Contractors who clean settling tanks, culverts and process basins must today drain them or send divers in. They need a tracked hydraulic dredging robot that drives under water, loosens the sediment and sends it ashore through a hose while the basin stays in service. Two people handle it on site with a small crane and hand tools, from a supply station they already own. It must be lit ahead and behind, report a leak, and stop and hold its tool when the electric supply is cut. Silt gets everywhere, so wearing parts must be replaceable in a plain workshop.

This is a middle-priced working machine: cost matters, but less than a robot stuck under water. The maker is a general machinery builder that can cut, form, weld, machine, grind and paint, and buys castings, forgings, mouldings, extrusions, gears, heat treatment, electronics and hydraulics.

| Need | Target or limit |
|---|---|
| Volume | 60 a year |
| Working width | 800 mm class |
| Envelope, shore hoses off | 2.3 m long, 1.0 m wide, 1.0 m high |
| Dry mass | 480 kg |
| Depth | 30 m, IP68 |
| Travel | 3 to 12 m/min, stepless, against 1 kN of hose drag |
| Slurry | 100 m³/h (as water) against 15 m; stones to 40 mm |
| Working edge | from 100 mm below the tracks' floor to 100 mm clear above it |
| Mud and hose on the front tool | 30 kg |
| Recovery | dragged by one point with 3.3 kN, rope up to 30° off line; 3.25 t bow shackle |
| Station | oil 160 bar, 98 L/min; water 40 bar, 60 L/min; 24 V DC |
| Couplings | slurry DN100 cam and groove, EN 14420-7; oil flat-face, ISO 16028 |

**Design reasoning**

## What the basin asks

Four cases size the machine: 3 bar of water on anything dry inside, a jammed tool, a track pulling at full pressure, and a dead robot dragged out by one eye. The tether and valves cost about 28 bar, so I count on 132 bar at the motors.

## Where things sit

| Choice | Taken | Rejected, and why |
|---|---|---|
| Valves | on board, in a dry housing | Ashore: every motor and cylinder needs its own lines through the tether, against pressure, return and drain. |
| Housing | dry, ribbed | Oil-filled: no pressure load, but it encloses about 130 L, and the oil would add most of 100 kg. |
| Slurry pump | on the lifting head, over the suction box | On the chassis: a DN100 suction hose must flex at every lift. |
| Auger drive | motor above, chain at the side | In line: a 172 mm motor and 58 mm shaft outside the 400 mm half-width reach 630 mm. With 435 mm to the other track, that is 1,065 mm wide. |
| Track drive | motor straight on the sprocket hub | Gearbox: the two 195 mm motors already leave only 65 mm between them. |

Two tracks, 650 mm apart, carry a welded chassis. The housing is bolted on top and the head is pinned in front.

## Tracks: enough torque, little grip

A 315 cm³ orbital motor at 132 bar gives about 560 N m at 85 % efficiency. Thirteen teeth of 60 mm pitch make a 124 mm radius, so each track pulls 560/0.124 = 4.5 kN. Grip is the limit: the housing alone takes about 1.3 kN off the weight under water.

At the 160 bar relief the torque is 680 N m and the pull 5.5 kN. This acts 98 mm from the motor's flange and would bend its shaft with 540 N m. A 6204 bearing outboard of the sprockets therefore shares the load. It floats 1.5 mm each way, so that the motor alone locates the hub.

Rollers and idlers run in oil behind triple-lip seals. A screw tensions each track: the idler draws in 40 mm to let the belt on and goes out 20 mm to take up wear. There is no recoil spring, so a stone in the track loads the idler directly; its axle and fork must still be worked out for that.

## Head: sweep, wash, swallow

The D-shaped bucket curves about a 190 mm auger with 10 mm clearance. Opposite flights bring sediment to paddles in the middle. A 160 cm³ motor drives 12 to 15 teeth and gives 300 N m. The chain pulls 300/0.061 = 4.9 kN, against a breaking load of 60 kN. A relief valve caps a jam at 325 N m.

Four 2 mm jets at 40 bar pass 12.6 mm² × 89 m/s × 0.9 = 60 L/min, all that the station gives.

Two 40/22 cylinders lift the head by retracting. Their lever is shortest, 212 mm, with the head right down: 2 × 876 mm² × 13.2 MPa × 0.212 m = 4.9 kN m. Even if half the machine's mass, 265 kg, hung 0.4 m ahead of the pivot, with 30 kg at the auger it would ask only 1.2 kN m. The rest breaks the bucket out of silt. One central cylinder would meet the pump.

## Pump: stones against head

At 3,000 rpm the 142 mm impeller's rim runs at 22.3 m/s, and u²/g is 51 m. About half remains as shut-off head, 25 m. I estimate 20 m at 100 m³/h, to be tested. Four vanes on a semi-open wheel leave room for stones. The tightest passage, 38.2 mm, lies between the impeller's washer and the wear plate, so a guard bar leaves two 38 mm openings.

The 16 cm³ piston motor gives 32 N m. The impeller needs about 24 N m in water and 31 in dense sludge, which leaves almost nothing: if the pump test shows more, the wheel must be trimmed. Pressure on the wheel pushes with at most 0.25 MPa × 15,800 mm² = 4 kN, which a back-to-back pair of 7206 bearings takes. A silicon carbide face seal, an oil chamber and a lip seal protect them.

## Keeping 3 bar out

The widest floor bay is 167 mm. As a clamped strip of 4.76 mm plate it sees 0.3 × 167²/(2 × 4.76²) = 185 MPa, so floor and walls are S355. The 9.53 mm lid spans a 290 mm opening at about 140 MPa (0.5 × 0.3 × 290²/9.53²). It lies on a gasket, on a seat milled after welding. A relief valve vents oil leaks from inside; its button bleeds the housing before the lid comes off.

## Making sixty a year

Sixty a year does not pay for blanking dies, but it does pay for foundry patterns where a spiral passage is needed, and for forming dies for the 360 auger flights.

| Pieces | Material | Process and what it asks |
|---|---|---|
| Track beams, chassis plates, most lugs | S235 | laser, brake; pin holes reamed after welding |
| Housing shell, ribs, lid, bucket shell, right cheek | S355 | laser, brake or rolls; stock thicknesses |
| Crossmembers | S355 | sawn box tube |
| Auger flights | S355 | laser-cut ring sector, pressed |
| Rollers, sprocket hubs | C45 | turned; hub broached |
| Axles, sprocket stubs, pump shaft | stainless 420 | turned, hardened under seals, ground |
| Track sprockets, paddles, pump wear plate | wear steel 450 HB | laser; flat |
| Pump casing, bearing housing | ductile iron, cast iron | sand cast with draft and cores, machined |
| Impeller | 42CrMo4 | sand cast, machined, hardened |
| Manifold | 6061-T6 | milled, cross-drilled |

Bought: motors, cylinders, valves, belts, chain, bearings, seals, lamps, couplings and enclosure.

## Hoses and wires

Pressure, return and drain end in a hood behind the housing, with the pressure plug and return socket unlike, so that they cannot be swapped. Moving hoses are tight-bend grades, for radii of 50 mm (DN10) and 75 mm (DN16); that they keep these through the lift must still be checked. The cable feeds one driver board; the valves need about 7 A and the lamps 2.4 A, through a 12 A connector. A float switch reports oil or water on the floor.

## Building and opening it

Weld and paint the frames; fit wheels, motors and tracks; fill the housing, bolt it down and close its lid; build the cylinders, pump and auger into the head; pin head and cylinders to the frame; then the outer hoses and a leak test. In service the track screw is reached through a window in the beam, the auger leaves through the bucket's left end, and a cover opens the suction box.

The crane takes the robot by four eyes on the housing's deck. With the recovery eyes alone, the front would hang in a sling that can slip and drop the machine, and their chains would press on the hood unless they rose at about 70° or more. The deck's eyes stand over two ribs, 685 and 1,105 mm behind the lip, and the centre of mass lies between them at about 0.8 m, with or without mud on the tool. Each eye takes a 3.25 t bow shackle and could carry 600 kg alone: with the hook 1 m up, 5.9 kN on a rear eye leans 305 mm forward and bends the 60 × 9.53 mm foot, 38 mm below, to about 94 MPa, of S235's 235. Tracks, chassis and head, about 4 kN, hang from the housing's four M12 bolts. With the hook 1 m above the eyes, the front chains must be about 40 mm shorter than the rear ones for a level lift. The pump's oil hoses pass in front of the chains or between them; the slurry hose must be led off outside the left front chain.

## Against the brief

| Target | Verdict |
|---|---|
| 800 mm class | Met: 800 over the cheeks, 781 between them |
| Envelope | Met: about 2.03 × 0.91 × 0.90 m, at the worst head positions |
| 480 kg | Missed: estimate about 530 kg, before any strengthening. Question to the buyer: can the small cranes on site safely lift over 560 kg, with the added steel and 30 kg of mud and hose on the tool, or must over 50 kg come off first? |
| 30 m, IP68 | Not met yet: by hand sums the housing ribs yield locally at 3 bar. Their lower window corners need a stronger section, still to be worked out, and then a pressure test; this adds mass and may take hose room |
| Travel | Top speed met: 19 rpm × 0.78 m = 14.8 m/min. To be tested: 3 m/min, only 3.8 rpm, and grip in mud against 1 kN |
| 100 m³/h at 15 m | To be tested; estimate 20 m |
| 40 mm stones | Missed: 38 mm. The impeller, its washer and the guard bar must be reworked until every passage clears 40 mm; this may cost head, so the pump is tested afterwards |
| Working edge | Met: 147 mm below; lowest part of the head about 160 mm above |
| 30 kg on tool | Met: 4.9 against 1.2 kN m |
| Recovery | Met: 1.65 kN sideways × 41 mm on a 60 × 9.53 mm neck, plus the pull, gives 80 MPa, against a yield of 235 |
| Station | To be tested: about 96 of 98 L/min of oil with everything at full speed, and all 60 L/min of water. 24 V isn't shown: the wiring counts on 27 V ashore for 22 V at the robot. Question to the buyer: can the station give 27 V? If not, the tether needs thicker cores |
| Couplings | Met |
| Light, leak report | Met: two lamps each way; a float switch in the housing |
| Stop and hold | Met: valves return by spring, and the lift valve is leak-free |
| Wearing parts | Met: impeller, wear plate, sprockets, seals, bushes and nozzles unbolt, unscrew or press out; the welded auger comes out whole, and the lip is built up by weld |
| Middle price | Not costed: parts and hours must be priced before release |

Weak spots: the housing ribs may yield at the lower corners of their windows, where their flange bars end. The flights stop 43 mm short of each cheek; if silt stays there in trials, the corners need deflectors. Fully lowered, the bucket clears the tracks by 23 mm, and by only 4 mm with the idlers right out: a stop must take back some of the 47 mm that the edge reaches deeper than asked. A stone under the lip may stress it to about 300 MPa, still to be tested. The chain case stands 36 mm outside the right track and meets walls first, so it needs a rubbing strip. The model below still lacks the changes named here and in the table, and it can't be released until all of them are in.

design.py (build123d, millimetres) builds the pieces and their assembly, and ends with product, the parts list, where each made piece names the folder of its shop programs. Its other words: bodies: what moves as one, the first standing still; joins: how the copies of a body hold; joints: a tree, each at 0 in the pose drawn; loops: pins that close a linkage; couples: gears, screws, belts and cables; rolls: how it runs on the floor; cables: drawn only; order: each copy with the way it comes from, and how far; show: about six seconds of the product at work; along: threaded on before the wire is fixed; digs: goes into the ground; yearly: how many are made in a year; spec: the ratings, loads, sizes and flows of such a product; drives: what moves each axis; tools: tool points with their payload. Part 1 of 5:

FILE: design.py
"""Tracked hydraulic dredging robot, 800 mm class. x is across the robot, y points to its rear, z is up."""
import math
from collections import namedtuple
from contextlib import contextmanager

from build123d import *


# Stock plate and thread pitches
T3, T5, T6, T8, T10, T13, T16, T19 = 3.04, 4.76, 6.35, 7.94, 9.53, 12.7, 15.88, 19.05
G14, G38, G12, G34, G3 = 13.16, 16.66, 20.96, 26.44, 87.88  # pipe threads G 1/4, G 3/8, G 1/2, G 3/4 and G 3, ISO 228
PITCH = {3: 0.5, 5: 0.8, 6: 1, 8: 1.25, 10: 1.5, 12: 1.75, 16: 2, G14: 1.337, G38: 1.337, G12: 1.814, G34: 1.814, G3: 2.309}
PORT_STUD, PORT_DEPTH = {G38: 12, G12: 14, G34: 16}, {G38: 14, G12: 17, G34: 19}  # stud ends and the threads of their ports, ISO 1179
GLAND_PITCH, GLAND_THREAD = 1.5, 10  # cable glands, EN 60423
OIL_PLUG, OIL_PLUG_PITCH = 8, 1  # taper plugs M8 x 1, DIN 906
SIDES = (1, -1)  # left, right
X, Y, Z = Vector(1, 0, 0), Vector(0, 1, 0), Vector(0, 0, 1)

# Running gear
TRACK_X, TRACK_W, TRACK_PITCH, TRACK_LINKS = 325, 220, 60, 43
BELT_T, TREAD_T, GUIDE_W, GUIDE_H = 13, 12, 34, 20
DRIVE_ROW, DRIVE_HOLE, TRACK_PHASE = 52, (22, 20), 42
WHEEL_R, SPROCKET_TEETH = 120, 13
AXLE_Z = WHEEL_R + BELT_T + TREAD_T
CORD_R = SPROCKET_TEETH * TRACK_PITCH / math.tau
IDLER_Y, WHEELBASE = 450, (TRACK_LINKS - SPROCKET_TEETH) * TRACK_PITCH / 2
DRIVE_Y = IDLER_Y + WHEELBASE
BEAM_W, BEAM_Y, BEAM_Z = 170, (580, DRIVE_Y - 142), (100, 172)
ROLLER_D, ROLLER_W, ROLLER_WAIST = 88, 124, (43, 40)
ROLLER_YS, TOP_ROLLER_Y = [670 + 160 * k for k in range(4)], 910
ROLLER_Z, TOP_ROLLER_Z = AXLE_Z - WHEEL_R + ROLLER_D / 2, AXLE_Z + WHEEL_R - ROLLER_D / 2
WHEEL_BEARING, WHEEL_SEAT = (20, 47, 14), 34  # 6204: bore, outside, width; its shoulder from the wheel's middle
CLIP_GROOVE, CLIP_T, WHEEL_SEAL_AT, WHEEL_SEAL_W = (49.5, 1.85), 1.75, 51, 10  # a circlip DIN 472 and a mud seal outside each bearing
CLIP_AT, IDLER_RIB_D = WHEEL_SEAT + WHEEL_BEARING[2], 69.85
WHEEL_FIT, JOURNAL_FIT, AXLE_FIT = -0.012, 0.01, -0.013  # seats that turn M7, journals that turn k5, axles that stand still g6
END_FLOAT = 0.4  # of an axle's shoulders between its two bearings
FORK_RAIL, FORK_RAIL_BEVEL, FORK_RAIL_X = (160, 15.875, 9.525), 5.4, 68  # the fork's guides: length, width, thickness; the upper ones from the track's middle
FORK_TOP, FORK_H, FORK_PLAY = BEAM_Z[1] - T6 - FORK_RAIL[2], 38, 0.3  # the arms bear on the upper rails, and have their play over the lower ones
FORK_W, FORK_BACK, FORK_Z, FORK_BOLTS = BEAM_W - 2 * T6 - 1, 708, (FORK_TOP - FORK_H, FORK_TOP), (618, 672)
FORK_BOLT_Z, TENSION_Y, TENSION_SCREW, TENSION_TRAVEL = 137, 752, 100, (20, 40)  # the idler goes out to take up 40 of belt, and in to let the track on
IDLER_NOTCH, WINDOW_Y, WINDOW_CORNER = (84, 35), (773, 860), (35, 92)  # room for the idler drawn in; the window gives a 24 mm spanner 45 degrees of swing
HUB_D, HUB_PILOT, HUB_BORE, SPROCKET_PCD = 108, 60, 46, 84
TOOTH_H, HUB_FACE, TRAVEL_FACE = 8, DRIVE_ROW - T10 / 2, -BEAM_W / 2 - T13
SPLINE_TEETH, SPLINE_PITCH_D, SPLINE_FLANK, SPLINE_START = 14, 29.63, 23.6, 20  # ANSI B92.1, 1 1/4 inch, 12/24 pitch, side fit: 680 N m press 60 MPa on its flanks
SPLINE_D, SPLINE_BORE, SPLINE_SHAFT, SPLINE_HUB = 31.75, 27.5, (13.3, 15.75, 0), (13.65, 15.82, 0.03)  # pilot and bore; each half's root, tip and play on a flank
STUB_SPIGOT, STUB_FLANGE, STUB_SEAL = HUB_BORE - 0.05, (101.6, 10), (28, 47, 10)  # the sprocket's outer journal; its seal's bore, outside and width
OUTER_BOSS_D, OUTER_BOSS_X, OUTER_NOSE = 76.2, (68.5, 105), (58, 80)  # from the track's middle; the nose passes between the stub's bolts
OUTER_WEB, OUTER_BEARING_X, OUTER_FLOAT = (39, 79, 81.5), 83, 1.5  # the web that stops the seal: bore and both faces; the bearing floats between it and the cap
CAP_T, CAP_GROOVE, CAP_SCREW_PCD = 4.5, (43.9, -4.6, 2.7), 62  # the O-ring's groove: diameter, place, width
OUTER_BOLTS = [(-160 - 40 * k, -16) for k in range(3)]  # from the drive axle

# Orbital motors: SAE A flange; the auger's has a 32 mm keyed shaft
ORBIT_PILOT, ORBIT_PCD, ORBIT_FLANGE, ORBIT_BODY = 82.55, 106.4, (126, 18), 84
ORBIT_SHAFT, ORBIT_SHOULDER, ORBIT_REACH, ORBIT_KEY = 32, 8, 58, 45
AUGER_MOTOR_L, TRAVEL_MOTOR_L, ORBIT_PORT = 172, 195, (50, 17, 28)  # a port's height, offset and distance from the end

# Chassis
CHASSIS_X, CHASSIS_Y, CHASSIS_Z = 200, (535, 1230), (95, 355)
CHASSIS_IN = CHASSIS_X - T8
CROSS_YS, CROSS_Z, CROSS_SECTION = (770, 1070), 130, (76.2, 50.8, 6.35, 9.5)  # width, height, wall, corner
BEARER_YS, BEARER_W, FOOT_X, CHASSIS_FRONT = (650, 1185), 60, 172, 700
RAIL_X, RAIL_LOBE = (184, 208), (16, 22)  # the housing's rails lie on the chassis sides; a lobe's reach inward from its bolt, and along
PIVOT_Y, PIVOT_Z, PIVOT_D, PIN_PLAY, EAR_X = 570, 270, 25, 0.08, 146
KEEPER_BOLTS = [(PIVOT_Y + 28, PIVOT_Z + s * 18) for s in SIDES]

# Housing
HOUSING_X, HOUSING_Y, FLOOR_Z, SHOULDER_Z = 340, (530, 1430), CHASSIS_Z[1] + T16, 508
DECK_X, DECK_Y, DECK_Z = 251, (607, 1260), 609
BEND, FRONT_T, REAR_T = {T5: 6, T6: 8}, T5, T6  # inside radii; the rear slope is the widest panel
LID_Y, LID_SIZE, LID_GRID, LID_OPENING = 984, (356, 518), (328, 486), (290, 452)
GASKET_T, GASKET_SET = 1.5, 1.2  # free, and squeezed by its screws
LID_SCREWS = [(LID_GRID[0] * (i / 4 - 0.5), LID_Y + LID_GRID[1] * (k / 5 - 0.5)) for i in range(5) for k in range(6) if i in (0, 4) or k in (0, 5)]
LID_LEDGE, LID_THREAD, LID_CORNER = 4, 10.5, 8.5  # the lid lies in the deck, on a frame that is wider by the ledge
LID_SEAT, LID_GASKET_T, LID_GASKET_SET = 1, 3, 2.3  # the seat is milled so deep after welding; the gasket free and squeezed
JACKING_HOLES = [(0, LID_Y + s * LID_GRID[1] / 2) for s in SIDES]  # two of the lid's screw holes are tapped M10 for jacking and lifting bolts
RIB_YS, OPEN_RIB_YS, RIB_H, STUD_H = (680, 1247), (810, 952, 1100), 25, 40  # for 3 bar of water outside
RIB_FLANGE, LIMBER_X = (560, 31.75, 12.7), 200
INSIDE_Z, INSIDE_L = FLOOR_Z + T5, HOUSING_Y[1] - HOUSING_Y[0] - FRONT_T - REAR_T
MANIFOLD_Y, MANIFOLD_SIZE = 1070, (101.6, 280, 75)
SMALL_VALVE_YS, MANIFOLD_BOLTS = (-110, -61, 61, 110), [(s * 43, k * 85.5) for s in SIDES for k in SIDES]
GALLERY_X, GALLERY_Z, GALLERY_D, WORK_PORT_Z, SUPPLY_PORT_Y, PUMP_PORT_Y = 21, 22, 19, 55, -32, 7
SMALL_VALVE_BOLTS = [(-20.25, -15.5), (20.25, -16.25), (20.25, 16.25), (-20.25, 15.5)]  # ISO 4401-03
LARGE_VALVE_BOLTS = [(s * 27, k * 23) for s in SIDES for k in SIDES]  # ISO 4401-05
BOX_Y, BOX_SIZE, BOX_WALL = 815, (230, 106, 56), 4
BOX_BOLTS = [(s * 126, k * 28) for s in SIDES for k in SIDES]
BOARD_SIZE, BOARD_T, BOARD_Z = (196, 72), 1.6, 10
BOARD_HOLES = [(x, y) for x in (-92, 0, 92) for y in (-13, 13)]
GLAND_Z, COIL_GLAND_XS, LAMP_GLAND_XS, TETHER_GLAND_X = 18, (-80, -48, -16, 16, 48, 80), (-88, -64, 64, 88), 0
BOX_GLANDS = ((12, 1, COIL_GLAND_XS), (12, -1, LAMP_GLAND_XS), (20, -1, [TETHER_GLAND_X]))  # thread, wall, places
PROBE_AT = (120, 905)
# Ways through the walls: x, then the distance along the wall from its shoulder (z on the upright wall, y in the floor)
AUGER_WAYS, LIFT_WAYS = [(-125, 456), (-172, 423)], [(110, 447), (110, 402)]
PUMP_WAYS, DRAIN_WAY, FRONT_LAMP_WAYS = [(80, 58), (-89, 50)], (132, 98), [(s * 135, 28) for s in SIDES]
SUPPLY_WAYS, REAR_DRAIN_WAY, TETHER_WAY, REAR_LAMP_WAYS = [(s * 70, 70) for s in SIDES], (-26, 36), (26, 30), [(s * 118, 36) for s in SIDES]
RELIEF_Z = 460  # in the middle of the upright rear wall, between the tether cheeks
RATING_HOLES, RATING_HOLE = [(1206, 448), (1252, 448)], (4, 1.2)  # blind, for the rating plate's drive screws: y and z; diameter and depth
TRAVEL_WAYS = [(s * 192, DRIVE_Y + k * ORBIT_PORT[1]) for s in SIDES for k in SIDES]

# Lamps, water pipes and tether bracket
LAMP_D, LAMP_WINDOW, LAMP_FACE, YOKE_GAP, YOKE_W = 112, 72, 58, 76, 30
FRONT_LAMP, REAR_LAMP = (210, 95, 54, 10), (190, 24, 110, 5)  # x, along the slope, above it, degrees up
PIPE_D, PIPE_WALL, PIPE_BEND, TEE_Y, TEE_REACH = 22.225, 2, 45, 1292, 52
TEE_BRACKET_Y, TEE_BOLT_X = 1264, 37
PIPE_RUN = [(548, 58), (1262, 28), (TEE_Y, 150)]  # y and the distance up the side slope
CLAMP_Y, CLAMP_BOLTS, SADDLE_H = 890, 38, 18.5
BRACKET_X, HOOD_Y, HOOD_Z = 85, (1730, 1900), (434, 578)
CHEEK_T, CHEEK_HORN = T10, 40  # for dragging the robot out by one eye; how far the root runs up the rear slope
BRACKET_FLOOR, BRACKET_DRAINS = ((HOUSING_Y[1], FLOOR_Z + 8), (HOOD_Y[1] - T5, HOOD_Z[0] + 4)), (40, 150)  # y and z of its ends; its drain holes' diameter and pitch
WATER_COUPLING = (1868, 548)  # y and z, in the left cheek
OIL_COUPLINGS, DRAIN_COUPLING, CABLE_GRIP = [(s * 30, 495) for s in SIDES], (-40, 546), (0, 454)  # x and z, in the hood
RECOVERY_EYE, EYE_D, EYE_R = (1945, 462), 22, 30  # for a 3.25 t bow shackle, EN 13889
HOIST_X, HOIST_YS, HOIST_H = 215, (RIB_YS[0], OPEN_RIB_YS[2]), 38  # the crane's four eyes stand on the deck, over two ribs; the last is their height above it

# Head, in its own frame: the origin is the middle of the bucket's lip
LIP_Z, HEAD_PITCH, LIFT_RANGE = 25, 8, (-11, 26)  # degrees from level, between the ends of the cylinders' stroke
HEAD = Pos(0, 0, LIP_Z) * Rot(-HEAD_PITCH, 0, 0)
BUCKET_X, BUCKET_DEPTH, BUCKET_H, BUCKET_R = 400, 220, 297, 110
BUCKET_IN, CHEEK_RIM = BUCKET_X - T10, 3
PIVOT_ON_HEAD = tuple((HEAD.inverse() * Pos(0, PIVOT_Y, PIVOT_Z)).position)[1:]
ARM_X, ARM_BOSS, BUSH_D, BUSH_FLANGE, BRACE_AT, BRACE_TUBE = 169, (50, 38), 32, (42, 3), (420, 262), (50.8, 4)
AUGER_Y, AUGER_Z, AUGER_D, AUGER_PITCH = BUCKET_DEPTH - BUCKET_R, 142, 190, 150  # the heel curves about the auger, 10 clear of its flights
TUBE_D, TUBE_WALL, TUBE_X = 60.325, 5, 340
FLIGHT_X, FLIGHT_PHASE, FLIGHT_SEGMENTS, PADDLE_W, PADDLE_PHASE = 120, -70, 3, 125, 116
BearingUnit = namedtuple("BearingUnit", "bore side bolts hole flange boss height race ring screw screw_z")  # ring: the ends of the inner ring
IDLE_UNIT = BearingUnit(30, 108, 83, 12, 14, 80, 31, 39.7, (2.1, 40.2), 6, 35.5)  # UCF206
DRIVE_UNIT = BearingUnit(35, 117, 92, 14, 16, 90, 34, 46.7, (1.5, 44.4), 8, 38.4)  # UCF207
END_PLATE_BOLTS = [(24, 34), (24, 250), (172, 240)]
CHAIN_PITCH, CHAIN_LINKS, CHAIN_TEETH, CHAIN_CENTRES = 25.4, 32, (12, 15), 234.6  # ISO 606 16B-1: 300 N m pull 4.9 kN of its 60, and 23 MPa in its joints
CHAIN_ROLLER, CHAIN_PLATE, CHAIN_INSIDE, CHAIN_W, CHAIN_PIN = 15.88, 21, 17.02, 40, 8.28
LINK_REACH = 25  # the connecting link's pins from the chain's middle; the case has 30 outside and 25.2 to its blocks
MOTOR_Z = AUGER_Z + CHAIN_CENTRES
TOWER_SIZE, ADAPTER_SIZE, ADAPTER_BOLTS, TAKE_UP = (197, 480), (170, 146), (132, 110), (-2, 8)  # the motor moves down and up by the take-up
MOTOR_FACE_X = -BUCKET_IN + T13
CHAIN_X, CHAIN_TOOTH_W, AUGER_KEY = -446, 16.2, 45  # the outer face of both sprockets
CHAIN_HUBS = (MOTOR_FACE_X - ORBIT_SHOULDER - CHAIN_X, DRIVE_UNIT.ring[0] - BUCKET_IN - CHAIN_X)  # they reach to the motor shaft's collar and to the bearing's ring
CASE_R, CASE_W, CASE_BLOCK, CASE_BLOCK_ZS = 80, 68, (15.875, 12.7), (195, 358)
JET_Y, JET_Z, JET_X, JET_ANGLE = -20, 318, (-362, 336), 60
JET_BLOCK_XS, JET_BLOCK, JET_BOLT_Y = (-255, 153), (25.4, 74, 42), 16
NOZZLE_XS, NOZZLE_STUD = [-17 + s * x for s in SIDES for x in (115, 305)], 13
BOX_X, BOX_TOP, BOX_REAR, BOX_KNEE = 110, 275, 350, 150  # suction box
CLEANOUT_AT, CLEANOUT, CLEANOUT_BOLTS = 110, (120, 124), (150, 110)
GUARD_X, GUARD_Y, GUARD_H = (-99, -49), 195, 105

# Lift cylinders
RAM_X, RAM_TOP, RAM_FOOT, RAM_PIN, RAM_EYE = 283, (478, 492), (178, 304), 20, (38, 25)
RAM_BORE, RAM_ROD, RAM_TUBE, RAM_CLOSED, RAM_STROKE, RAM_PORTS = 40, 22, 50, 247, 150, (55, 200)
LUG_R, LUG_GAP = 22, 26

# Pump, in its own frame: the origin is on its axis, on the suction box
PUMP_Y, PUMP_TURN, CAST_FILLET = 270, -24, 3
PUMP = HEAD * Pos(0, PUMP_Y, BOX_TOP) * Rot(0, 0, PUMP_TURN)
NECK_D, INLET_D, NECK_PCD, STONE = 130, 92, 110, 38  # the last is the largest stone that the pump passes
VOLUTE_RADII, VOLUTE_START, TONGUE_R = (77, 84, 96, 110), (3, -4), 5  # four quarter arcs from the tongue to the throat, and the first one's centre
VOLUTE_WALL, VOLUTE_Z, VOLUTE_CORNER = 8, (52, 108), 12
RIM_D, RIM_Z, COVER_D, COVER_PCD, COVER_T = 184, 120, 146, 166, 12
DUCT_Z, DUCT_W, DUCT_RAMP, DUCT_MOUTH = 80, 62, (72, 98), (43, 93)  # the duct dips along its ramp, and enters the elbow under the outlet's neck
OUTLET_X, ELBOW_R, ELBOW_BORE, OUTLET_BORE, OUTLET_NECK, DRAIN_Z = 173, 60, 94, 76, (84, 110), 16  # the elbow narrows to its 3 inch outlet between these heights
OUTLET_SEAT, OUTLET_GASKET, OUTLET_PCD = (96, 113), (3, 2.3), 106  # the flange's seat: diameter and floor; the gasket free and squeezed
OUTLET_FLANGE, G3_CORE, OUTLET_SINK = (124, 134), 84.93, (11, 6.5)  # diameter and top; the counterbores of its eight screws lie under the adapter
LEAD_IN = math.sqrt(3)  # the height of a 30 degree lead-in 1 wide
IMPELLER_D, IMPELLER_Z, VANES, WEAR_D = 142, (59.5, 99.5, 106), 4, 142  # vane tips, shroud, back; at 3000 rpm 25 m of head when shut and 20 m at 100 m3/h
VANE_LINE, VANE_T = ((39, 0), (55, 31), (IMPELLER_D / 2, 49)), 9  # radius and angle of a vane's nose, middle and tip; the largest stone passes between two vanes
COLUMN, CROWN, CROWN_Z, PLINTH_Z, SPOT_D = 88, 96, (260, 285), 186, 144
PISTON_PILOT, PISTON_PCD, PISTON_FLANGE = 80, 100, 16  # ISO 3019-2 size 80, the flange of a 16 cm3 bent-axis motor
MOTOR_SEAL = (86.8, 1.9)  # the recess round the pilot for a 2.5 mm O-ring, which the flange squeezes: diameter and depth
PUMP_BEARING, BEARING_ZS, CARRIER_D, CARRIER_PCD = (30, 62, 16), (157, 179, 195), 100, 82
SHAFT_Z = (88, 110, 220, 242)  # foot, impeller shoulder, coupling shoulder, top
JAW_D, JAW_HUB, JAW_GAP, JAW_ROOT = 55, 18, 14, 36  # the jaw coupling ends 3 short of the motor shaft's collar
OIL_ROOM_D, OIL_ROOM_Z, OIL_PLUG_AT, OIL_WAY_Z = 92, (138, 149), (61, 146.5), 145  # the oil chamber between the seals; its plugs' radius and height
CARRIER_SEAT, CARRIER_RING_ZS, LIP_SEAL, LIP_SEAL_Z = 66, (128, 153.5), (30, 47, 7), 149
SEAT_Z = SHAFT_Z[1] + 21, SHAFT_Z[1] + 29  # the face seal's seat
CAM_D, CAM_Z, TAIL_D, SPIGOT_Z = 119.6, (162, 186), 102, 300  # cam and groove coupling DN100, EN 14420-7: the groove's middle and the adapter's end
CAM_ROOT, CAM_GROOVE_R, CAM_R, CAM_CONTACT, CAM_BORE = 109.6, 11.2, 10, 40, 88  # the groove is round; a cam bears on its upper flank at this angle
RING_Z, RING_WIRE, RING_SIZE = 271, 6.35, (76, 82)

# Hose fittings: hose, thread, spanner size, tube, bend radius, ferrule length
SMALL, LARGE, MAIN = (16, G38, 22, 11, 16, 28), (25, G12, 27, 17, 26, 38), (28, G34, 32, 22, 30, 42)
REDUCER = (SMALL[0], *LARGE[1:3], *SMALL[3:])
WALL_STUD, FITTING_BORE = 22, 0.7  # the bore as a share of the tube
PUMP_PORT_TURNS, PUMP_WALL_TURNS = (15, 265), (-45, 20)  # both ends of the pump's pressure and return hoses are turned into their arches
RAM_BANJO_TURNS = {1: (-80, -40), -1: (75, 80)}
TEE_BRANCH = (14, 60)  # a hose tee's branch sweeps aside, past the pump: straight stem and bend


# ---------------------------------------------------------------- sketching aids

def frame(at=(0, 0, 0), z=Z, x=None):
    """A place with its z axis along z."""
    return Location(Plane(origin=at, z_dir=z, x_dir=x))


def direction(place, way=Z):
    return (place * Pos(way)).position - place.position


def polar(radius, degrees, centre=(0, 0)):
    return centre[0] + radius * math.cos(math.radians(degrees)), centre[1] + radius * math.sin(math.radians(degrees))


def square(side_x, side_y, centre=(0, 0)):
    """The four corners of a bolt pattern."""
    return [(centre[0] + s * side_x / 2, centre[1] + k * side_y / 2) for s in SIDES for k in SIDES]


def rounded_path(points, radii, closed=False):
    """The edges of a line through points, with a radius at each corner."""
    ends, edges = [], []
    for k, (p, r) in enumerate(zip(points, radii)):
        if not r:
            ends.append((p, None, p))
            continue
        a, b = (points[k - 1] - p).normalized(), (points[(k + 1) % len(points)] - p).normalized()
        half = math.acos(a.dot(b)) / 2
        ends.append((p + a * r / math.tan(half), p + (a + b).normalized() * (r / math.sin(half) - r), p + b * r / math.tan(half)))
    for k, (first, middle, last) in enumerate(ends):
        if middle is not None:
            edges.append(Edge.make_three_point_arc(first, middle, last))
        following = ends[(k + 1) % len(ends)][0]
        if (closed or k + 1 < len(ends)) and (following - last).length > 1e-6:
            edges.append(Edge.make_line(last, following))
    return edges


def outline(*corners):
    """A face through corners (x, y) or (x, y, radius)."""
    if sum(a[0] * b[1] - a[1] * b[0] for a, b in zip(corners, corners[1:] + corners[:1])) < 0:
        corners = corners[::-1]
    return Face(Wire(rounded_path([Vector(*c[:2]) for c in corners], [c[2] if len(c) > 2 else 0 for c in corners], True)))


def bent(line, t, radius):
    """The section of a plate that lies to the left of line and is bent at each of its corners."""
    points = [Vector(*p) for p in line]
    ways = [(b - a).normalized() for a, b in zip(points, points[1:])]
    near, far = [], []
    for k, p in enumerate(points):
        a, b = ways[max(k - 1, 0)], ways[min(k, len(ways) - 1)]
        q, turn = p + Z.cross(a + b) * t / (1 + a.dot(b)), a.cross(b).Z
        radii = (0, 0) if abs(turn) < 1e-9 else (radius + t, radius) if turn > 0 else (radius, radius + t)
        near.append((p.X, p.Y, radii[0]))
        far.append((q.X, q.Y, radii[1]))
    return outline(*near, *far[::-1])


def lug(centre, radius, *base):
    """A round eye with tangents to the ends of its base, which runs counter-clockwise."""
    c, touch = Vector(*centre), []
    for p, s in ((Vector(*base[-1]), 1), (Vector(*base[0]), -1)):
        touch.append(c + (p - c).normalized().rotate(Axis.Z, s * math.degrees(math.acos(radius / (p - c).length))) * radius)
    tip = c + (touch[1] - touch[0]).cross(Z).normalized() * radius
    line = [touch[1], *(Vector(*p) for p in base), touch[0]]
    return Face(Wire([*(Edge.make_line(a, b) for a, b in zip(line, line[1:])), Edge.make_three_point_arc(touch[0], tip, touch[1])]))


def section(*corners):
    """The half section of a round piece about z, through corners (diameter, z) or (diameter, z, chamfer)."""
    points, cut = [Vector(c[0] / 2, c[1]) for c in corners], []
    for k, (p, c) in enumerate(zip(points, corners)):
        cut += [p + (q - p).normalized() * c[2] for q in (points[k - 1], points[(k + 1) % len(points)])] if len(c) > 2 else [p]
    return Plane.XZ * outline(*[(p.X, p.Y) for p in cut])


def rod(d, at, along, length):
    return Solid.make_cylinder(d / 2, length, Plane(origin=at, z_dir=along))


def hexagon(across, at, along, length):
    """A spanner hexagon with chamfered corners."""
    with BuildPart(mode=Mode.PRIVATE) as prism:
        with BuildSketch():
            RegularPolygon(across / 2, 6, major_radius=False)
        extrude(amount=length)
        edge = min(0.06 * across, length / 3)
        revolve(section((0, 0), (0.98 * across, 0), (1.17 * across, edge), (1.17 * across, length - edge), (0.98 * across, length), (0, length)), Axis.Z, mode=Mode.INTERSECT)
    return frame(at, along) * prism.part


def drilled(d, at, along, depth):
    """A blind hole that ends in the drill's point."""
    return frame(at, along) * Solid.revolve(section((0, 0), (d, 0), (d, depth), (0, depth + 0.3 * d)), 360, Axis.Z)


def core_size(d):
    return round(d - PITCH[d], 1) if d < 14 else round(2 * (d - PITCH[d])) / 2


def tapped(d, at, along, depth):
    """A blind thread; its core hole goes three pitches deeper."""
    core, floor = core_size(d), depth + 3 * PITCH[d]
    return frame(at, along) * Solid.revolve(section((0, 0), (d, 0), (d, depth), (core, depth), (core, floor), (0, floor + 0.3 * core)), 360, Axis.Z)


def keyseat(width, length, at, along, outward, depth):
    """The room of a parallel key, DIN 6885 A, from its floor at the point at."""
    return Solid.extrude(frame(at, outward, along) * outline(*[(s * length / 2, k * width / 2, width / 2) for s, k in ((1, 1), (-1, 1), (-1, -1), (1, -1))]), Vector(outward) * depth)


def holes(d, places):
    """Cuts round holes in the sketch that is being drawn."""
    with Locations(*places):
        Circle(d / 2, mode=Mode.SUBTRACT)


def cut(*tools):
    """Takes solids out of the piece that is being built."""
    add(list(tools), mode=Mode.SUBTRACT)


def slope(low, high):
    """The plane of a sloping wall: its origin is on the shoulder, y runs up the wall, z points out."""
    up = (Vector(high) - Vector(low)).normalized()
    across = up.cross(Z).normalized() * -1
    across = across if across.cross(up).Z > 0 else -across
    return Plane(origin=low, x_dir=across, z_dir=across.cross(up))


FRONT_SLOPE = slope((0, HOUSING_Y[0], SHOULDER_Z), (0, DECK_Y[0], DECK_Z))
REAR_SLOPE = slope((0, HOUSING_Y[1], SHOULDER_Z), (0, DECK_Y[1], DECK_Z))
SIDE_SLOPE = slope((HOUSING_X, 0, SHOULDER_Z), (DECK_X, 0, DECK_Z))
HEEL, BROW = (AUGER_Y, AUGER_Z), (AUGER_Y, BUCKET_H - BUCKET_R)  # the centres of the bucket's two curves
BOX_TOE = math.degrees(math.atan2(BOX_KNEE - HEEL[1], BOX_REAR - HEEL[0]) - math.acos((BUCKET_R + T5) / math.dist(HEEL, (BOX_REAR, BOX_KNEE))))
TOE = polar(BUCKET_R + T5, BOX_TOE, HEEL)  # the suction box's floor laps onto the heel at a tangent
BOX_FLOOR = Plane(origin=(0, *TOE), x_dir=-X, z_dir=(0, BOX_KNEE - TOE[1], TOE[0] - BOX_REAR))  # y runs up its underside


# ---------------------------------------------------------------- running gear

def make_track_beam_left():
    """The outer flange has a window at the tension screw, and is deeper under it; the inner one is deep along all rollers."""
    low = ROLLER_Z - 21
    first, final = FORK_BOLTS[0] - TENSION_TRAVEL[0], FORK_BOLTS[1] + TENSION_TRAVEL[1]
    with BuildPart() as beam:
        with BuildSketch(Plane.XZ.offset(-BEAM_Y[0])):
            add(bent([(BEAM_W / 2, 40), (BEAM_W / 2, BEAM_Z[1]), (-BEAM_W / 2, BEAM_Z[1]), (-BEAM_W / 2, 40)], T6, 8))
        extrude(amount=BEAM_Y[0] - BEAM_Y[1])
        for s, spans in ((1, [(ROLLER_YS[0], ROLLER_YS[2]), (ROLLER_YS[3], ROLLER_YS[3])]), (-1, [(ROLLER_YS[0], ROLLER_YS[3])])):
            with BuildSketch(Plane.YZ):  # the flange has lobes for the rollers
                lobes = [c for a, b in spans for c in ((a - 38, BEAM_Z[0], 8), (a - 22, low, 8), (b + 22, low, 8), (b + 38, BEAM_Z[0], 8))]
                add(outline((BEAM_Y[0] - 1, BEAM_Z[0]), *lobes, (BEAM_Y[1] + 1, BEAM_Z[0]), (BEAM_Y[1] + 1, 0), (BEAM_Y[0] - 1, 0)))
                with Locations(*[(y, ROLLER_Z) for y in ROLLER_YS]):
                    Circle(5.5)
                with Locations(((first + final) / 2, FORK_BOLT_Z)):
                    SlotCenterToCenter(final - first, 11)
            extrude(amount=s * BEAM_W, mode=Mode.SUBTRACT)
        with BuildSketch(Plane.XY.offset(WINDOW_CORNER[1])):
            with Locations((WINDOW_CORNER[0], sum(WINDOW_Y) / 2)):
                RectangleRounded(BEAM_W, WINDOW_Y[1] - WINDOW_Y[0], 8, align=(Align.MIN, Align.CENTER))
            with Locations((0, BEAM_Y[0])):
                RectangleRounded(IDLER_NOTCH[0], 2 * IDLER_NOTCH[1], 4)
        extrude(amount=BEAM_Z[1], mode=Mode.SUBTRACT)
        cut(*[rod(11, (0, DRIVE_Y + y, AXLE_Z + z), X, BEAM_W) for y, z in OUTER_BOLTS])
    return beam.part


def make_track_beam_right():
    return mirror(make_track_beam_left(), Plane.YZ)


def make_roller_ear():
    with BuildPart() as ear:
        with BuildSketch(Plane.YZ):
            add(lug((0, TOP_ROLLER_Z), 20, (-40, BEAM_Z[1] - 2.4), (40, BEAM_Z[1] - 2.4)))
            holes(11, [(0, TOP_ROLLER_Z)])
        extrude(amount=T6 / 2, both=True)
    return ear.part


def make_motor_plate():
    with BuildPart() as plate:
        with BuildSketch(Plane.YZ):
            add(lug((0, 0), 72, (-215, 157 - AXLE_Z), (-215, BEAM_Z[0] - AXLE_Z)))
            holes(ORBIT_PILOT + 0.05, [(0, 0)])
            holes(12, [polar(ORBIT_PCD / 2, 90 * k) for k in range(4)])
        extrude(amount=T13 / 2, both=True)
    return plate.part


def make_outer_plate():
    """Carries the sprocket's outer bearing, which takes two fifths of the track's pull and all of its tilting moment."""
    root = OUTER_BOLTS[-1][0] - 18
    with BuildPart() as plate:
        with BuildSketch(Plane.YZ):
            add(lug((0, 0), 54, (root, 157 - AXLE_Z), (root, BEAM_Z[0] - AXLE_Z)))
            holes(OUTER_BOSS_D + 0.4, [(0, 0)])
            holes(12, OUTER_BOLTS)  # wide enough for the bearing to line the plate up
        extrude(amount=T10 / 2, both=True)
    return plate.part


CAP_SCREWS = [polar(CAP_SCREW_PCD / 2, 45 + 90 * k) for k in range(4)]


def make_outer_boss():
    """Holds the bearing in oil; the water presses the seal against the web, and the cap against the end."""
    (start, end), seat, (nose, step), (web, near, far) = OUTER_BOSS_X, WHEEL_BEARING[1], OUTER_NOSE, OUTER_WEB
    with BuildPart() as boss:
        revolve(section((seat, start, 0.8), (nose, start, 1), (nose, step), (OUTER_BOSS_D, step, 1), (OUTER_BOSS_D, end, 0.5), (seat, end, 1), (seat, far), (web, far), (web, near), (seat, near)), Axis.Z)
        cut(*[tapped(5, (*p, end), -Z, 10) for p in CAP_SCREWS])
    return boss.part


def make_bearing_cap():
    """z = 0 is the boss's end; the oil is filled and changed through the plug in the middle."""
    spigot, (groove, at, width), nose = WHEEL_BEARING[1] - 0.05, CAP_GROOVE, OUTER_BEARING_X + WHEEL_BEARING[2] + OUTER_FLOAT - OUTER_BOSS_X[1]
    with BuildPart() as cap:
        revolve(section((0, nose), (spigot, nose, 0.5), (spigot, at), (groove, at), (groove, at + width), (spigot, at + width), (spigot, 0), (OUTER_BOSS_D, 0), (OUTER_BOSS_D, CAP_T, 0.5), (0, CAP_T)), Axis.Z)
        cut(rod(OIL_PLUG, (0, 0, nose), Z, CAP_T - nose))
        with Locations(*[(*p, CAP_T) for p in CAP_SCREWS]):
            CounterSinkHole(2.75, 11.2 / 2, counter_sink_angle=90)
    return cap.part


def make_nut_bar():
    with BuildPart() as bar:
        with BuildSketch(Plane.YZ):
            with Locations(OUTER_BOLTS[1]):
                RectangleRounded(OUTER_BOLTS[0][0] - OUTER_BOLTS[-1][0] + 32, 32, 4)
            holes(10, OUTER_BOLTS)
        extrude(amount=T13 / 2, both=True)
    return bar.part


def make_tension_plate():
    half, top = BEAM_W / 2 - T6 - 0.2, BEAM_Z[1] - T6
    with BuildPart() as plate:
        with BuildSketch(Plane.XZ):
            add(outline((-half, 112), (half, 112), (half, top, 9), (-half, top, 9)))
            holes(16, [(0, FORK_BOLT_Z)])
        extrude(amount=-T19)
    return plate.part


def make_fork_arm():
    with BuildPart() as arm:
        with BuildSketch(Plane.YZ):
            add(outline((IDLER_Y - 22, FORK_Z[0], 20), (FORK_BACK, FORK_Z[0]), (FORK_BACK, FORK_Z[1]), (IDLER_Y + 78, FORK_Z[1], 30), (IDLER_Y + 30, AXLE_Z + 24, 30), (IDLER_Y - 22, AXLE_Z + 24, 20)))
            holes(11, [(IDLER_Y, AXLE_Z)])
            holes(10, [(y, FORK_BOLT_Z) for y in FORK_BOLTS])
        extrude(amount=T13 / 2, both=True)
    return arm.part


def make_fork_bridge():
    """Joins the fork's arms; the tension screw pushes on it."""
    with BuildPart() as bridge:
        with BuildSketch(Plane.XZ.offset(-FORK_BACK)):
            with Locations((0, sum(FORK_Z) / 2)):
                Rectangle(FORK_W - 2 * T13, FORK_Z[1] - FORK_Z[0])
        extrude(amount=T19)
    return bridge.part


def make_fork_rail():
    """One over and one under each fork arm take the idler's load. The bevel clears the beam's bend, or takes the weld."""
    with BuildPart() as rail:
        Box(*FORK_RAIL)
        chamfer(rail.edges().filter_by(Axis.X).group_by(Axis.Z)[-1].sort_by(Axis.Y)[-1], FORK_RAIL_BEVEL)
    return rail.part


def make_fork_washer():
    """Spreads both bolts' pressure along the slot."""
    span = FORK_BOLTS[1] - FORK_BOLTS[0]
    with BuildPart() as washer:
        with BuildSketch():
            RectangleRounded(span + 30, 32, 6)
            holes(11, [(s * span / 2, 0) for s in SIDES])
        extrude(amount=T5)
    return washer.part


def wheel_bore():
    """A seat for a 6204 bearing, its circlip and its seal at each end, with room for the axle and the oil between."""
    seat, (groove, width) = WHEEL_BEARING[1] + WHEEL_FIT, CLIP_GROOVE
    end = [(seat, ROLLER_W / 2, 0.8), (seat, CLIP_AT + width), (groove, CLIP_AT + width), (groove, CLIP_AT), (seat, CLIP_AT), (seat, WHEEL_SEAT), (32, WHEEL_SEAT)]
    return end + [(d, -z, *edge) for d, z, *edge in end[::-1]]


def make_roller():
    end, (waist, gap) = ROLLER_W / 2, ROLLER_WAIST
    with BuildPart() as roller:
        revolve(section((ROLLER_D, -end, 2), (ROLLER_D, -gap / 2), (waist, -gap / 2), (waist, gap / 2), (ROLLER_D, gap / 2), (ROLLER_D, end, 2), *wheel_bore()), Axis.Z)
        cut(rod(OIL_PLUG, (0, 0, 0), X, ROLLER_D))
    return roller.part


def make_idler_hub():
    end, rib = ROLLER_W / 2, GUIDE_W / 2 + 2
    with BuildPart() as hub:
        revolve(section((62, -end, 1), (62, -rib), (IDLER_RIB_D, -rib), (IDLER_RIB_D, rib), (62, rib), (62, end, 1), *wheel_bore()), Axis.Z)
        cut(rod(OIL_PLUG, (0, 0, 0), X, IDLER_RIB_D))
    return hub.part


def spoke_windows(inner, outer, spoke, count):
    """The openings between the spokes of a wheel."""
    with BuildSketch(mode=Mode.PRIVATE) as windows:
        Circle(outer)
        Circle(inner, mode=Mode.SUBTRACT)
        with PolarLocations(outer / 2, count):
            Rectangle(outer + 2, spoke, mode=Mode.SUBTRACT)
        fillet(windows.vertices(), 8)
    return windows.sketch


def make_idler_disc():
    with BuildPart() as disc:
        with BuildSketch():
            Circle(WHEEL_R)
            add(spoke_windows(46, WHEEL_R - 17, 19.5, 6), mode=Mode.SUBTRACT)
            holes(62.4, [(0, 0)])
        extrude(amount=T19)
    return disc.part


def axle(length):
    end, d, shoulder = length / 2, WHEEL_BEARING[0] + AXLE_FIT, WHEEL_SEAT - END_FLOAT / 2
    with BuildPart() as shaft:
        revolve(section((0, -end), (d, -end, 0.8), (d, -shoulder), (25.4, -shoulder), (25.4, shoulder), (d, shoulder), (d, end, 0.8), (0, end)), Axis.Z)
        cut(*[tapped(10, Z * s * end, Z * -s, 18) for s in SIDES])
    return shaft.part


def make_roller_axle():
    return axle(BEAM_W - 2 * T6 - 0.6)


def make_idler_axle():
    return axle(FORK_W - 2 * T13 - 0.5)


def spline_corners(root, tip, play):
    """The outline of the travel motor's spline; its involute flanks are straight"""
    half = [(x, math.pi * SPLINE_PITCH_D / SPLINE_TEETH / 4 + play - (x - SPLINE_PITCH_D / 2) * math.tan(math.radians(SPLINE_FLANK))) for x in (root, tip)]
    tooth = [Vector(x, -y) for x, y in half] + [Vector(x, y) for x, y in half[::-1]]
    return [tuple(p.rotate(Axis.Z, 360 * k / SPLINE_TEETH))[:2] for k in range(SPLINE_TEETH) for p in tooth]

def make_sprocket_hub():
    """The shaft's plain neck centres it, the spline drives it, and the end bolt draws it against the collar."""
    start, pilot, web, end = TRAVEL_FACE + ORBIT_SHOULDER, TRAVEL_FACE + SPLINE_START + 1, TRAVEL_FACE + ORBIT_REACH + 1, HUB_FACE + T10 - 1
    with BuildPart() as hub:
        revolve(section((SPLINE_D, start, 0.5), (HUB_PILOT, start, 1), (HUB_PILOT, -HUB_FACE), (HUB_D, -HUB_FACE, 1), (HUB_D, HUB_FACE, 1), (HUB_PILOT, HUB_FACE), (HUB_PILOT, end, 1), (HUB_BORE, end, 1), (HUB_BORE, web),
                        (SPLINE_BORE, web), (SPLINE_BORE, pilot + 2), (SPLINE_D, pilot)), Axis.Z)
        with BuildSketch(Plane.XY.offset(start)):
            add(outline(*spline_corners(*SPLINE_HUB)))
        extrude(amount=web - start, mode=Mode.SUBTRACT)
        cut(*[tapped(10, (*polar(SPROCKET_PCD / 2, 45 + 90 * k), s * HUB_FACE), Z * -s, 19) for k in range(4) for s in SIDES])
    return hub.part


def make_sprocket_stub():
    """Its spigot is centred in the hub, and its flange is bolted on over the outer sprocket. The seal runs on its neck, whose end stops the bearing."""
    face, end, d = HUB_FACE + T10, OUTER_BEARING_X + WHEEL_BEARING[2], WHEEL_BEARING[0] + JOURNAL_FIT
    (flange, t), neck = STUB_FLANGE, STUB_SEAL[0]
    with BuildPart() as stub:
        revolve(section((0, face - 8), (STUB_SPIGOT, face - 8, 1), (STUB_SPIGOT, face), (flange, face, 0.5), (flange, face + t, 0.5), (neck, face + t), (neck, OUTER_BEARING_X, 1), (d, OUTER_BEARING_X), (d, end, 0.8), (0, end)), Axis.Z)
        cut(*[rod(10.5, (*polar(SPROCKET_PCD / 2, 45 + 90 * k), face), Z, t) for k in range(4)])
    return stub.part


def make_track_sprocket():
    with BuildPart() as sprocket:
        with BuildSketch():
            Circle(WHEEL_R)
            with PolarLocations(0, SPROCKET_TEETH):
                add(outline((WHEEL_R - 3, -9), (WHEEL_R + TOOTH_H, -5, 3), (WHEEL_R + TOOTH_H, 5, 3), (WHEEL_R - 3, 9)))
            add(spoke_windows(60, WHEEL_R - 18, 20, 6), mode=Mode.SUBTRACT)
            holes(HUB_PILOT + 0.3, [(0, 0)])
            holes(11, [polar(SPROCKET_PCD / 2, 45 + 90 * k) for k in range(4)])
        extrude(amount=T10)
    return sprocket.part


def end_washer(d, t):
    with BuildPart() as washer:
        with BuildSketch():
            Circle(d / 2)
            holes(9, [(0, 0)])
        extrude(amount=t)
    return washer.part


def make_shaft_washer():
    return end_washer(43, T5)


def make_impeller_washer():
    return end_washer(30, T6)


# ---------------------------------------------------------------- chassis

def make_crossmember():
    width, height, wall, corner = CROSS_SECTION
    with BuildPart() as tube:
        with BuildSketch(Plane.YZ):
            RectangleRounded(width, height, corner)
            RectangleRounded(width - 2 * wall, height - 2 * wall, corner - wall, mode=Mode.SUBTRACT)
        extrude(amount=TRACK_X - BEAM_W / 2, both=True)
    return tube.part


def make_chassis_side():
    (front, rear), (low, top) = CHASSIS_Y, CHASSIS_Z
    with BuildPart() as side:
        with BuildSketch(Plane.YZ):
            add(outline((front, top, 5), (front, 235, 30), (690, low, 30), (1150, low, 30), (rear, 215, 30), (rear, top, 5)))
            with Locations(*[(y, CROSS_Z) for y in CROSS_YS]):
                RectangleRounded(CROSS_SECTION[0] + 0.4, CROSS_SECTION[1] + 0.4, CROSS_SECTION[3], mode=Mode.SUBTRACT)
            with Locations((845, 252), (1065, 252)):
                RectangleRounded(180, 120, 30, mode=Mode.SUBTRACT)
            holes(PIVOT_D, [(PIVOT_Y, PIVOT_Z)])
        extrude(amount=T8 / 2, both=True)
    return side.part


def make_chassis_front():
    with BuildPart() as plate:
        with BuildSketch(Plane.XZ):
            add(outline((-CHASSIS_IN, 190), (CHASSIS_IN, 190), (CHASSIS_IN, CHASSIS_Z[1] - 15), (-CHASSIS_IN, CHASSIS_Z[1] - 15)))
            with Locations((0, 262)):
                RectangleRounded(190, 80, 25, mode=Mode.SUBTRACT)
        extrude(amount=-T8)
    return plate.part


def make_pivot_ear():
    with BuildPart() as ear:
        with BuildSketch(Plane.YZ):
            add(lug((PIVOT_Y, PIVOT_Z), 35, (CHASSIS_FRONT, PIVOT_Z - 60), (CHASSIS_FRONT, PIVOT_Z + 45)))
            holes(PIVOT_D, [(PIVOT_Y, PIVOT_Z)])
            holes(6, KEEPER_BOLTS)
        extrude(amount=T8 / 2, both=True)
    return ear.part


def make_bearer():
    with BuildPart() as bar:
        with BuildSketch():
            Rectangle(2 * CHASSIS_IN, BEARER_W)
            holes(13.5, [(s * FOOT_X, 0) for s in SIDES])
        extrude(amount=-T13)
    return bar.part


GREASE_Z = ARM_X - EAR_X + T8


def make_pivot_pin():
    """z = 0 is the inner face of the ear; the keeper sits in the groove, and grease comes out between the two bushes."""
    d, end = PIVOT_D - PIN_PLAY, CHASSIS_X - EAR_X + T8 + 3
    with BuildPart() as pin:
        revolve(section((0, -12), (d, -12, 1), (d, -5), (19, -5), (19, 0.2), (d, 0.2), (d, end, 1.5), (0, end)), Axis.Z)
        cut(drilled(5, (0, 0, -12), Z, GREASE_Z + 15), rod(6, (0, 0, -12), Z, 8), rod(3, (0, 0, GREASE_Z), X, d))
    return pin.part


def make_keeper():
    with BuildPart() as keeper:
        with BuildSketch(Plane.YZ):
            with Locations((PIVOT_Y + 9.7, PIVOT_Z)):
                RectangleRounded(32, 62, 3, align=(Align.MIN, Align.CENTER))
            holes(6.6, KEEPER_BOLTS)
        extrude(amount=T5 / 2, both=True)
    return keeper.part


# ---------------------------------------------------------------- housing

def way(size):
    """The hole for a bulkhead fitting."""
    return size[1] + 0.5


def make_housing_floor():
    with BuildPart() as floor:
        with BuildSketch():
            with Locations((0, HOUSING_Y[0] + FRONT_T)):
                Rectangle(2 * (HOUSING_X - T5), INSIDE_L, align=(Align.CENTER, Align.MIN))
            holes(way(SMALL), TRAVEL_WAYS)
        extrude(amount=T5)
    return floor.part


def slope_length(plane):
    return (DECK_Z - SHOULDER_Z) / plane.y_dir.Z


def housing_end(plane, y, deck_y, t):
    """The front or rear wall: one bend at the shoulder, and a hip at each side of its slope."""
    line, top, hip = [(y, FLOOR_Z), (y, SHOULDER_Z), (deck_y, DECK_Z)], slope_length(plane), BEND[t] + 1
    with BuildPart() as wall:
        with BuildSketch(Plane.YZ):
            add(bent(line if deck_y < y else line[::-1], t, BEND[t]))
        extrude(amount=HOUSING_X, both=True)
        with BuildSketch(plane):
            for s in SIDES:
                add(outline((s * HOUSING_X, hip), (s * DECK_X, top), (s * DECK_X, top + 1), (s * (HOUSING_X + 1), top + 1), (s * (HOUSING_X + 1), hip)))
        extrude(amount=2 * t, both=True, mode=Mode.SUBTRACT)
    return wall.part


def on_slope(plane, at, out=0):
    """The place of a fitting on the front or rear slope; its x points up the slope."""
    return frame(plane.origin + X * at[0] + plane.y_dir * at[1] + plane.z_dir * out, plane.z_dir, plane.y_dir)


def through_slope(plane, d, places):
    return [on_slope(plane, at, 1) * rod(d, (0, 0, 0), -Z, REAR_T + 2) for at in places]


def make_housing_front():
    with BuildPart() as wall:
        add(housing_end(FRONT_SLOPE, HOUSING_Y[0], DECK_Y[0], FRONT_T))
        cut(*[rod(way(SMALL), (x, HOUSING_Y[0], z), Y, FRONT_T) for x, z in AUGER_WAYS + LIFT_WAYS])
        cut(*through_slope(FRONT_SLOPE, way(LARGE), [*PUMP_WAYS, DRAIN_WAY]), *through_slope(FRONT_SLOPE, 12, FRONT_LAMP_WAYS))
    return wall.part


def make_housing_rear():
    with BuildPart() as wall:
        add(housing_end(REAR_SLOPE, HOUSING_Y[1], DECK_Y[1], REAR_T))
        cut(*through_slope(REAR_SLOPE, way(MAIN), SUPPLY_WAYS), *through_slope(REAR_SLOPE, way(SMALL), [REAR_DRAIN_WAY]))
        cut(*through_slope(REAR_SLOPE, 20, [TETHER_WAY]), *through_slope(REAR_SLOPE, 12, REAR_LAMP_WAYS), rod(way(MAIN), (0, HOUSING_Y[1], RELIEF_Z), -Y, REAR_T))
    return wall.part


def housing_side():
    """Its ends follow the inside of the end walls through the bend, so that each corner closes for one seal weld"""
    top, tilt, radius = slope_length(SIDE_SLOPE), SIDE_SLOPE.y_dir.get_angle(Z), BEND[T5] + T5
    setback = radius * math.tan(math.radians(tilt) / 2)
    low = SHOULDER_Z - setback
    with BuildPart() as side:
        with BuildSketch(Plane.XZ.offset(-HOUSING_Y[0] - FRONT_T)):
            add(bent([(HOUSING_X, FLOOR_Z), (HOUSING_X, SHOULDER_Z), (DECK_X, DECK_Z)], T5, BEND[T5]))
        extrude(amount=-INSIDE_L)
        for plane, y, deck_y, t in zip((FRONT_SLOPE, REAR_SLOPE), HOUSING_Y, DECK_Y, (FRONT_T, REAR_T)):
            inward, rise = math.copysign(1, deck_y - y), max((BEND[t] + t) * math.tan(math.radians(plane.y_dir.get_angle(Z)) / 2) - setback, 0)
            foot, inset = y + inward * (t + BEND[t] - math.sqrt(BEND[t] ** 2 - rise ** 2)), inward * t / plane.y_dir.Z
            knee = y + inset + (deck_y - y) * setback / top
            with BuildSketch(SIDE_SLOPE):  # the hip
                add(outline((knee, setback), (deck_y + inset, top), (deck_y + inset, top + 1), (y, top + 1), (y, setback)))
            extrude(amount=2 * T5, both=True, mode=Mode.SUBTRACT)
            for k in range(5):  # the bend
                with BuildSketch(Plane(Pos(HOUSING_X - radius, 0, low) * Rot(0, -tilt * k / 4, 0))):
                    edge = foot + (knee - foot) * k / 4
                    add(outline((BEND[T5] - 1, y), (radius + 1, y), (radius + 1, edge), (BEND[T5] - 1, edge)))
            loft(mode=Mode.SUBTRACT)
            if rise:
                with BuildSketch(Plane.YZ):  # the end wall's bend starts lower
                    add(outline((y, low - rise), (y + inward * t, low - rise), (foot, low), (y, low)))
                extrude(amount=HOUSING_X + 1, mode=Mode.SUBTRACT)
    return side.part


def make_housing_side_left():
    with BuildPart() as side:
        add(housing_side())
        cut(*[drilled(RATING_HOLE[0], (HOUSING_X, *p), -X, RATING_HOLE[1]) for p in RATING_HOLES])
    return side.part


def make_housing_side_right():
    return mirror(housing_side(), Plane.YZ)


def housing_rib(gap):
    """Stiffens floor and walls against the water; the hoses pass through its window. gap: the width that is open at the top"""
    half, lean = HOUSING_X - T5 - 0.1, (HOUSING_X - DECK_X) / (DECK_Z - SHOULDER_Z)
    knee, sill = SHOULDER_Z - (T5 / SIDE_SLOPE.y_dir.Z - T5) / lean, INSIDE_Z + RIB_H
    top = half - lean * (DECK_Z - knee)
    with BuildPart() as rib:
        with BuildSketch(Plane.XZ):
            add(outline((-half, INSIDE_Z), (half, INSIDE_Z), (half, knee, 10), (top, DECK_Z), (-top, DECK_Z), (-half, knee, 10)))
            window = [(295, sill, 15), (295, 495, 25), (225, 578, 25)]
            add(outline(*window, *[(-x, z, r) for x, z, r in window[::-1]]), mode=Mode.SUBTRACT)
            holes(16, [(s * LIMBER_X, INSIDE_Z) for s in SIDES])  # water from a leak runs on to the probe
            if gap:
                with Locations((0, DECK_Z)):  # the lid's frame lies on a step at each side
                    Rectangle(gap, 2 * T19, mode=Mode.SUBTRACT)
                    Rectangle(gap - 24, 80, mode=Mode.SUBTRACT)
        extrude(amount=-T10)
    return rib.part


def make_housing_rib():
    return housing_rib(0)


def make_open_rib():
    return housing_rib(LID_SIZE[0] + 2 * LID_LEDGE + 1)


def make_rib_flange():
    with BuildPart() as bar:  # lies on a rib's sill
        Box(*RIB_FLANGE)
    return bar.part


def lid_plate(t, margin=0, opening=True, screw=9):
    with BuildPart() as plate:
        with BuildSketch():
            with Locations((0, LID_Y)):
                RectangleRounded(LID_SIZE[0] + 2 * margin, LID_SIZE[1] + 2 * margin, LID_CORNER + margin)
                if opening:
                    RectangleRounded(*LID_OPENING, 15, mode=Mode.SUBTRACT)
            if screw:
                holes(screw, LID_SCREWS)
        extrude(amount=t)
    return plate.part


def make_deck():
    with BuildPart() as deck:
        with BuildSketch():
            with Locations((0, sum(DECK_Y) / 2)):
                RectangleRounded(2 * DECK_X + 4, DECK_Y[1] - DECK_Y[0] + 4, 3)
            with Locations((0, LID_Y)):
                RectangleRounded(LID_SIZE[0] + 1, LID_SIZE[1] + 1, LID_CORNER + 0.5, mode=Mode.SUBTRACT)
        extrude(amount=T6)
    return deck.part


def lid_frame_blank():
    return lid_plate(T19, LID_LEDGE, screw=0)


def make_lid_frame():
    with BuildPart() as ledge:  # its threads are blind, so that no water passes them
        add(lid_frame_blank())
        cut(Pos(0, 0, T19 - LID_SEAT) * lid_plate(LID_SEAT, 0.5, opening=False, screw=0))
        cut(*[tapped(8, (*p, T19 - LID_SEAT), -Z, LID_THREAD) for p in LID_SCREWS])
    return ledge.part


def make_lid_gasket():
    return lid_plate(LID_GASKET_T)


def make_lid():
    with BuildPart() as lid:
        add(lid_plate(T10, opening=False))
        cut(*[rod(10, (*p, 0), Z, T10) for p in JACKING_HOLES])
    return lid.part


def make_housing_rail():
    """Welded under the floor from the front wall to the last rib; it leads the cylinders' pull into the chassis side's edge"""
    (inner, outer), (reach, half), front, rear = RAIL_X, RAIL_LOBE, HOUSING_Y[0] + FRONT_T, RIB_YS[1] + T10
    lobes = [c for y in BEARER_YS for c in ((inner, y - 2 * half, 10), (FOOT_X - reach, y - half, 10), (FOOT_X - reach, y + half, 10), (inner, y + 2 * half, 10))]
    with BuildPart() as rail:
        with BuildSketch():
            add(outline((inner, front), *lobes, (inner, rear), (outer, rear), (outer, front)))
            holes(12, [(FOOT_X, y) for y in BEARER_YS])
        extrude(amount=T16 / 2, both=True)
    return rail.part


def make_bulkhead_pad():
    with BuildPart() as pad:
        with BuildSketch(Plane.XZ):
            with Locations((0, 5)):
                RectangleRounded(32, 42, 4)
            holes(way(SMALL), [(0, 0)])
        extrude(amount=T5)
    return pad.part


def make_tee_bracket():
    """Stands on the rear slope, in front of the water tee."""
    foot = DECK_Z - (TEE_BRACKET_Y - DECK_Y[1]) * (DECK_Z - SHOULDER_Z) / (HOUSING_Y[1] - DECK_Y[1])
    half, top = TEE_BOLT_X + 11, pipe_points(1)[-1].Z
    with BuildPart() as bracket:
        with BuildSketch(Plane.XZ):
            add(outline((-half, foot), (half, foot), (half, top + 11, 6), (-half, top + 11, 6)))
            holes(9, [(s * TEE_BOLT_X, top) for s in SIDES])
        extrude(amount=-T5)
    return bracket.part


def make_hoisting_eye():
    """Stands on the deck in line with a rib, beside the lid; takes the same shackle as the recovery eyes"""
    foot = DECK_Z + T6
    with BuildPart() as eye:
        with BuildSketch(Plane.XZ):
            add(lug((0, foot + HOIST_H), EYE_R, (-EYE_R, foot), (EYE_R, foot)))
            holes(EYE_D, [(0, foot + HOIST_H)])
        extrude(amount=-T10)
    return eye.part


def make_floor_stud():
    with BuildPart() as stud:
        revolve(section((0, 0), (19.05, 0, 0.5), (19.05, STUD_H, 0.5), (0, STUD_H)), Axis.Z)
        cut(tapped(6, (0, 0, STUD_H), -Z, 15))
    return stud.part


def make_housing_lug():
    with BuildPart() as plate:
        with BuildSketch(Plane.YZ):
            add(lug(RAM_TOP, LUG_R, (HOUSING_Y[0], 415), (HOUSING_Y[0], SHOULDER_Z - 4)))
            holes(RAM_PIN, [RAM_TOP])
        extrude(amount=T10 / 2, both=True)
    return plate.part


def make_cylinder_pin():
    """z = 0 is under the head; the nut is drawn against the shoulder, so the lugs stay free."""
    span, d = LUG_GAP + 2 * T10 + 0.2, RAM_PIN - PIN_PLAY
    with BuildPart() as pin:
        revolve(section((0, -6), (28.575, -6, 1), (28.575, 0), (d, 0), (d, span, 0.8), (9.4, span), (9.4, span + 4), (12, span + 4), (12, span + 32, 1.3), (0, span + 32)), Axis.Z)
    return pin.part
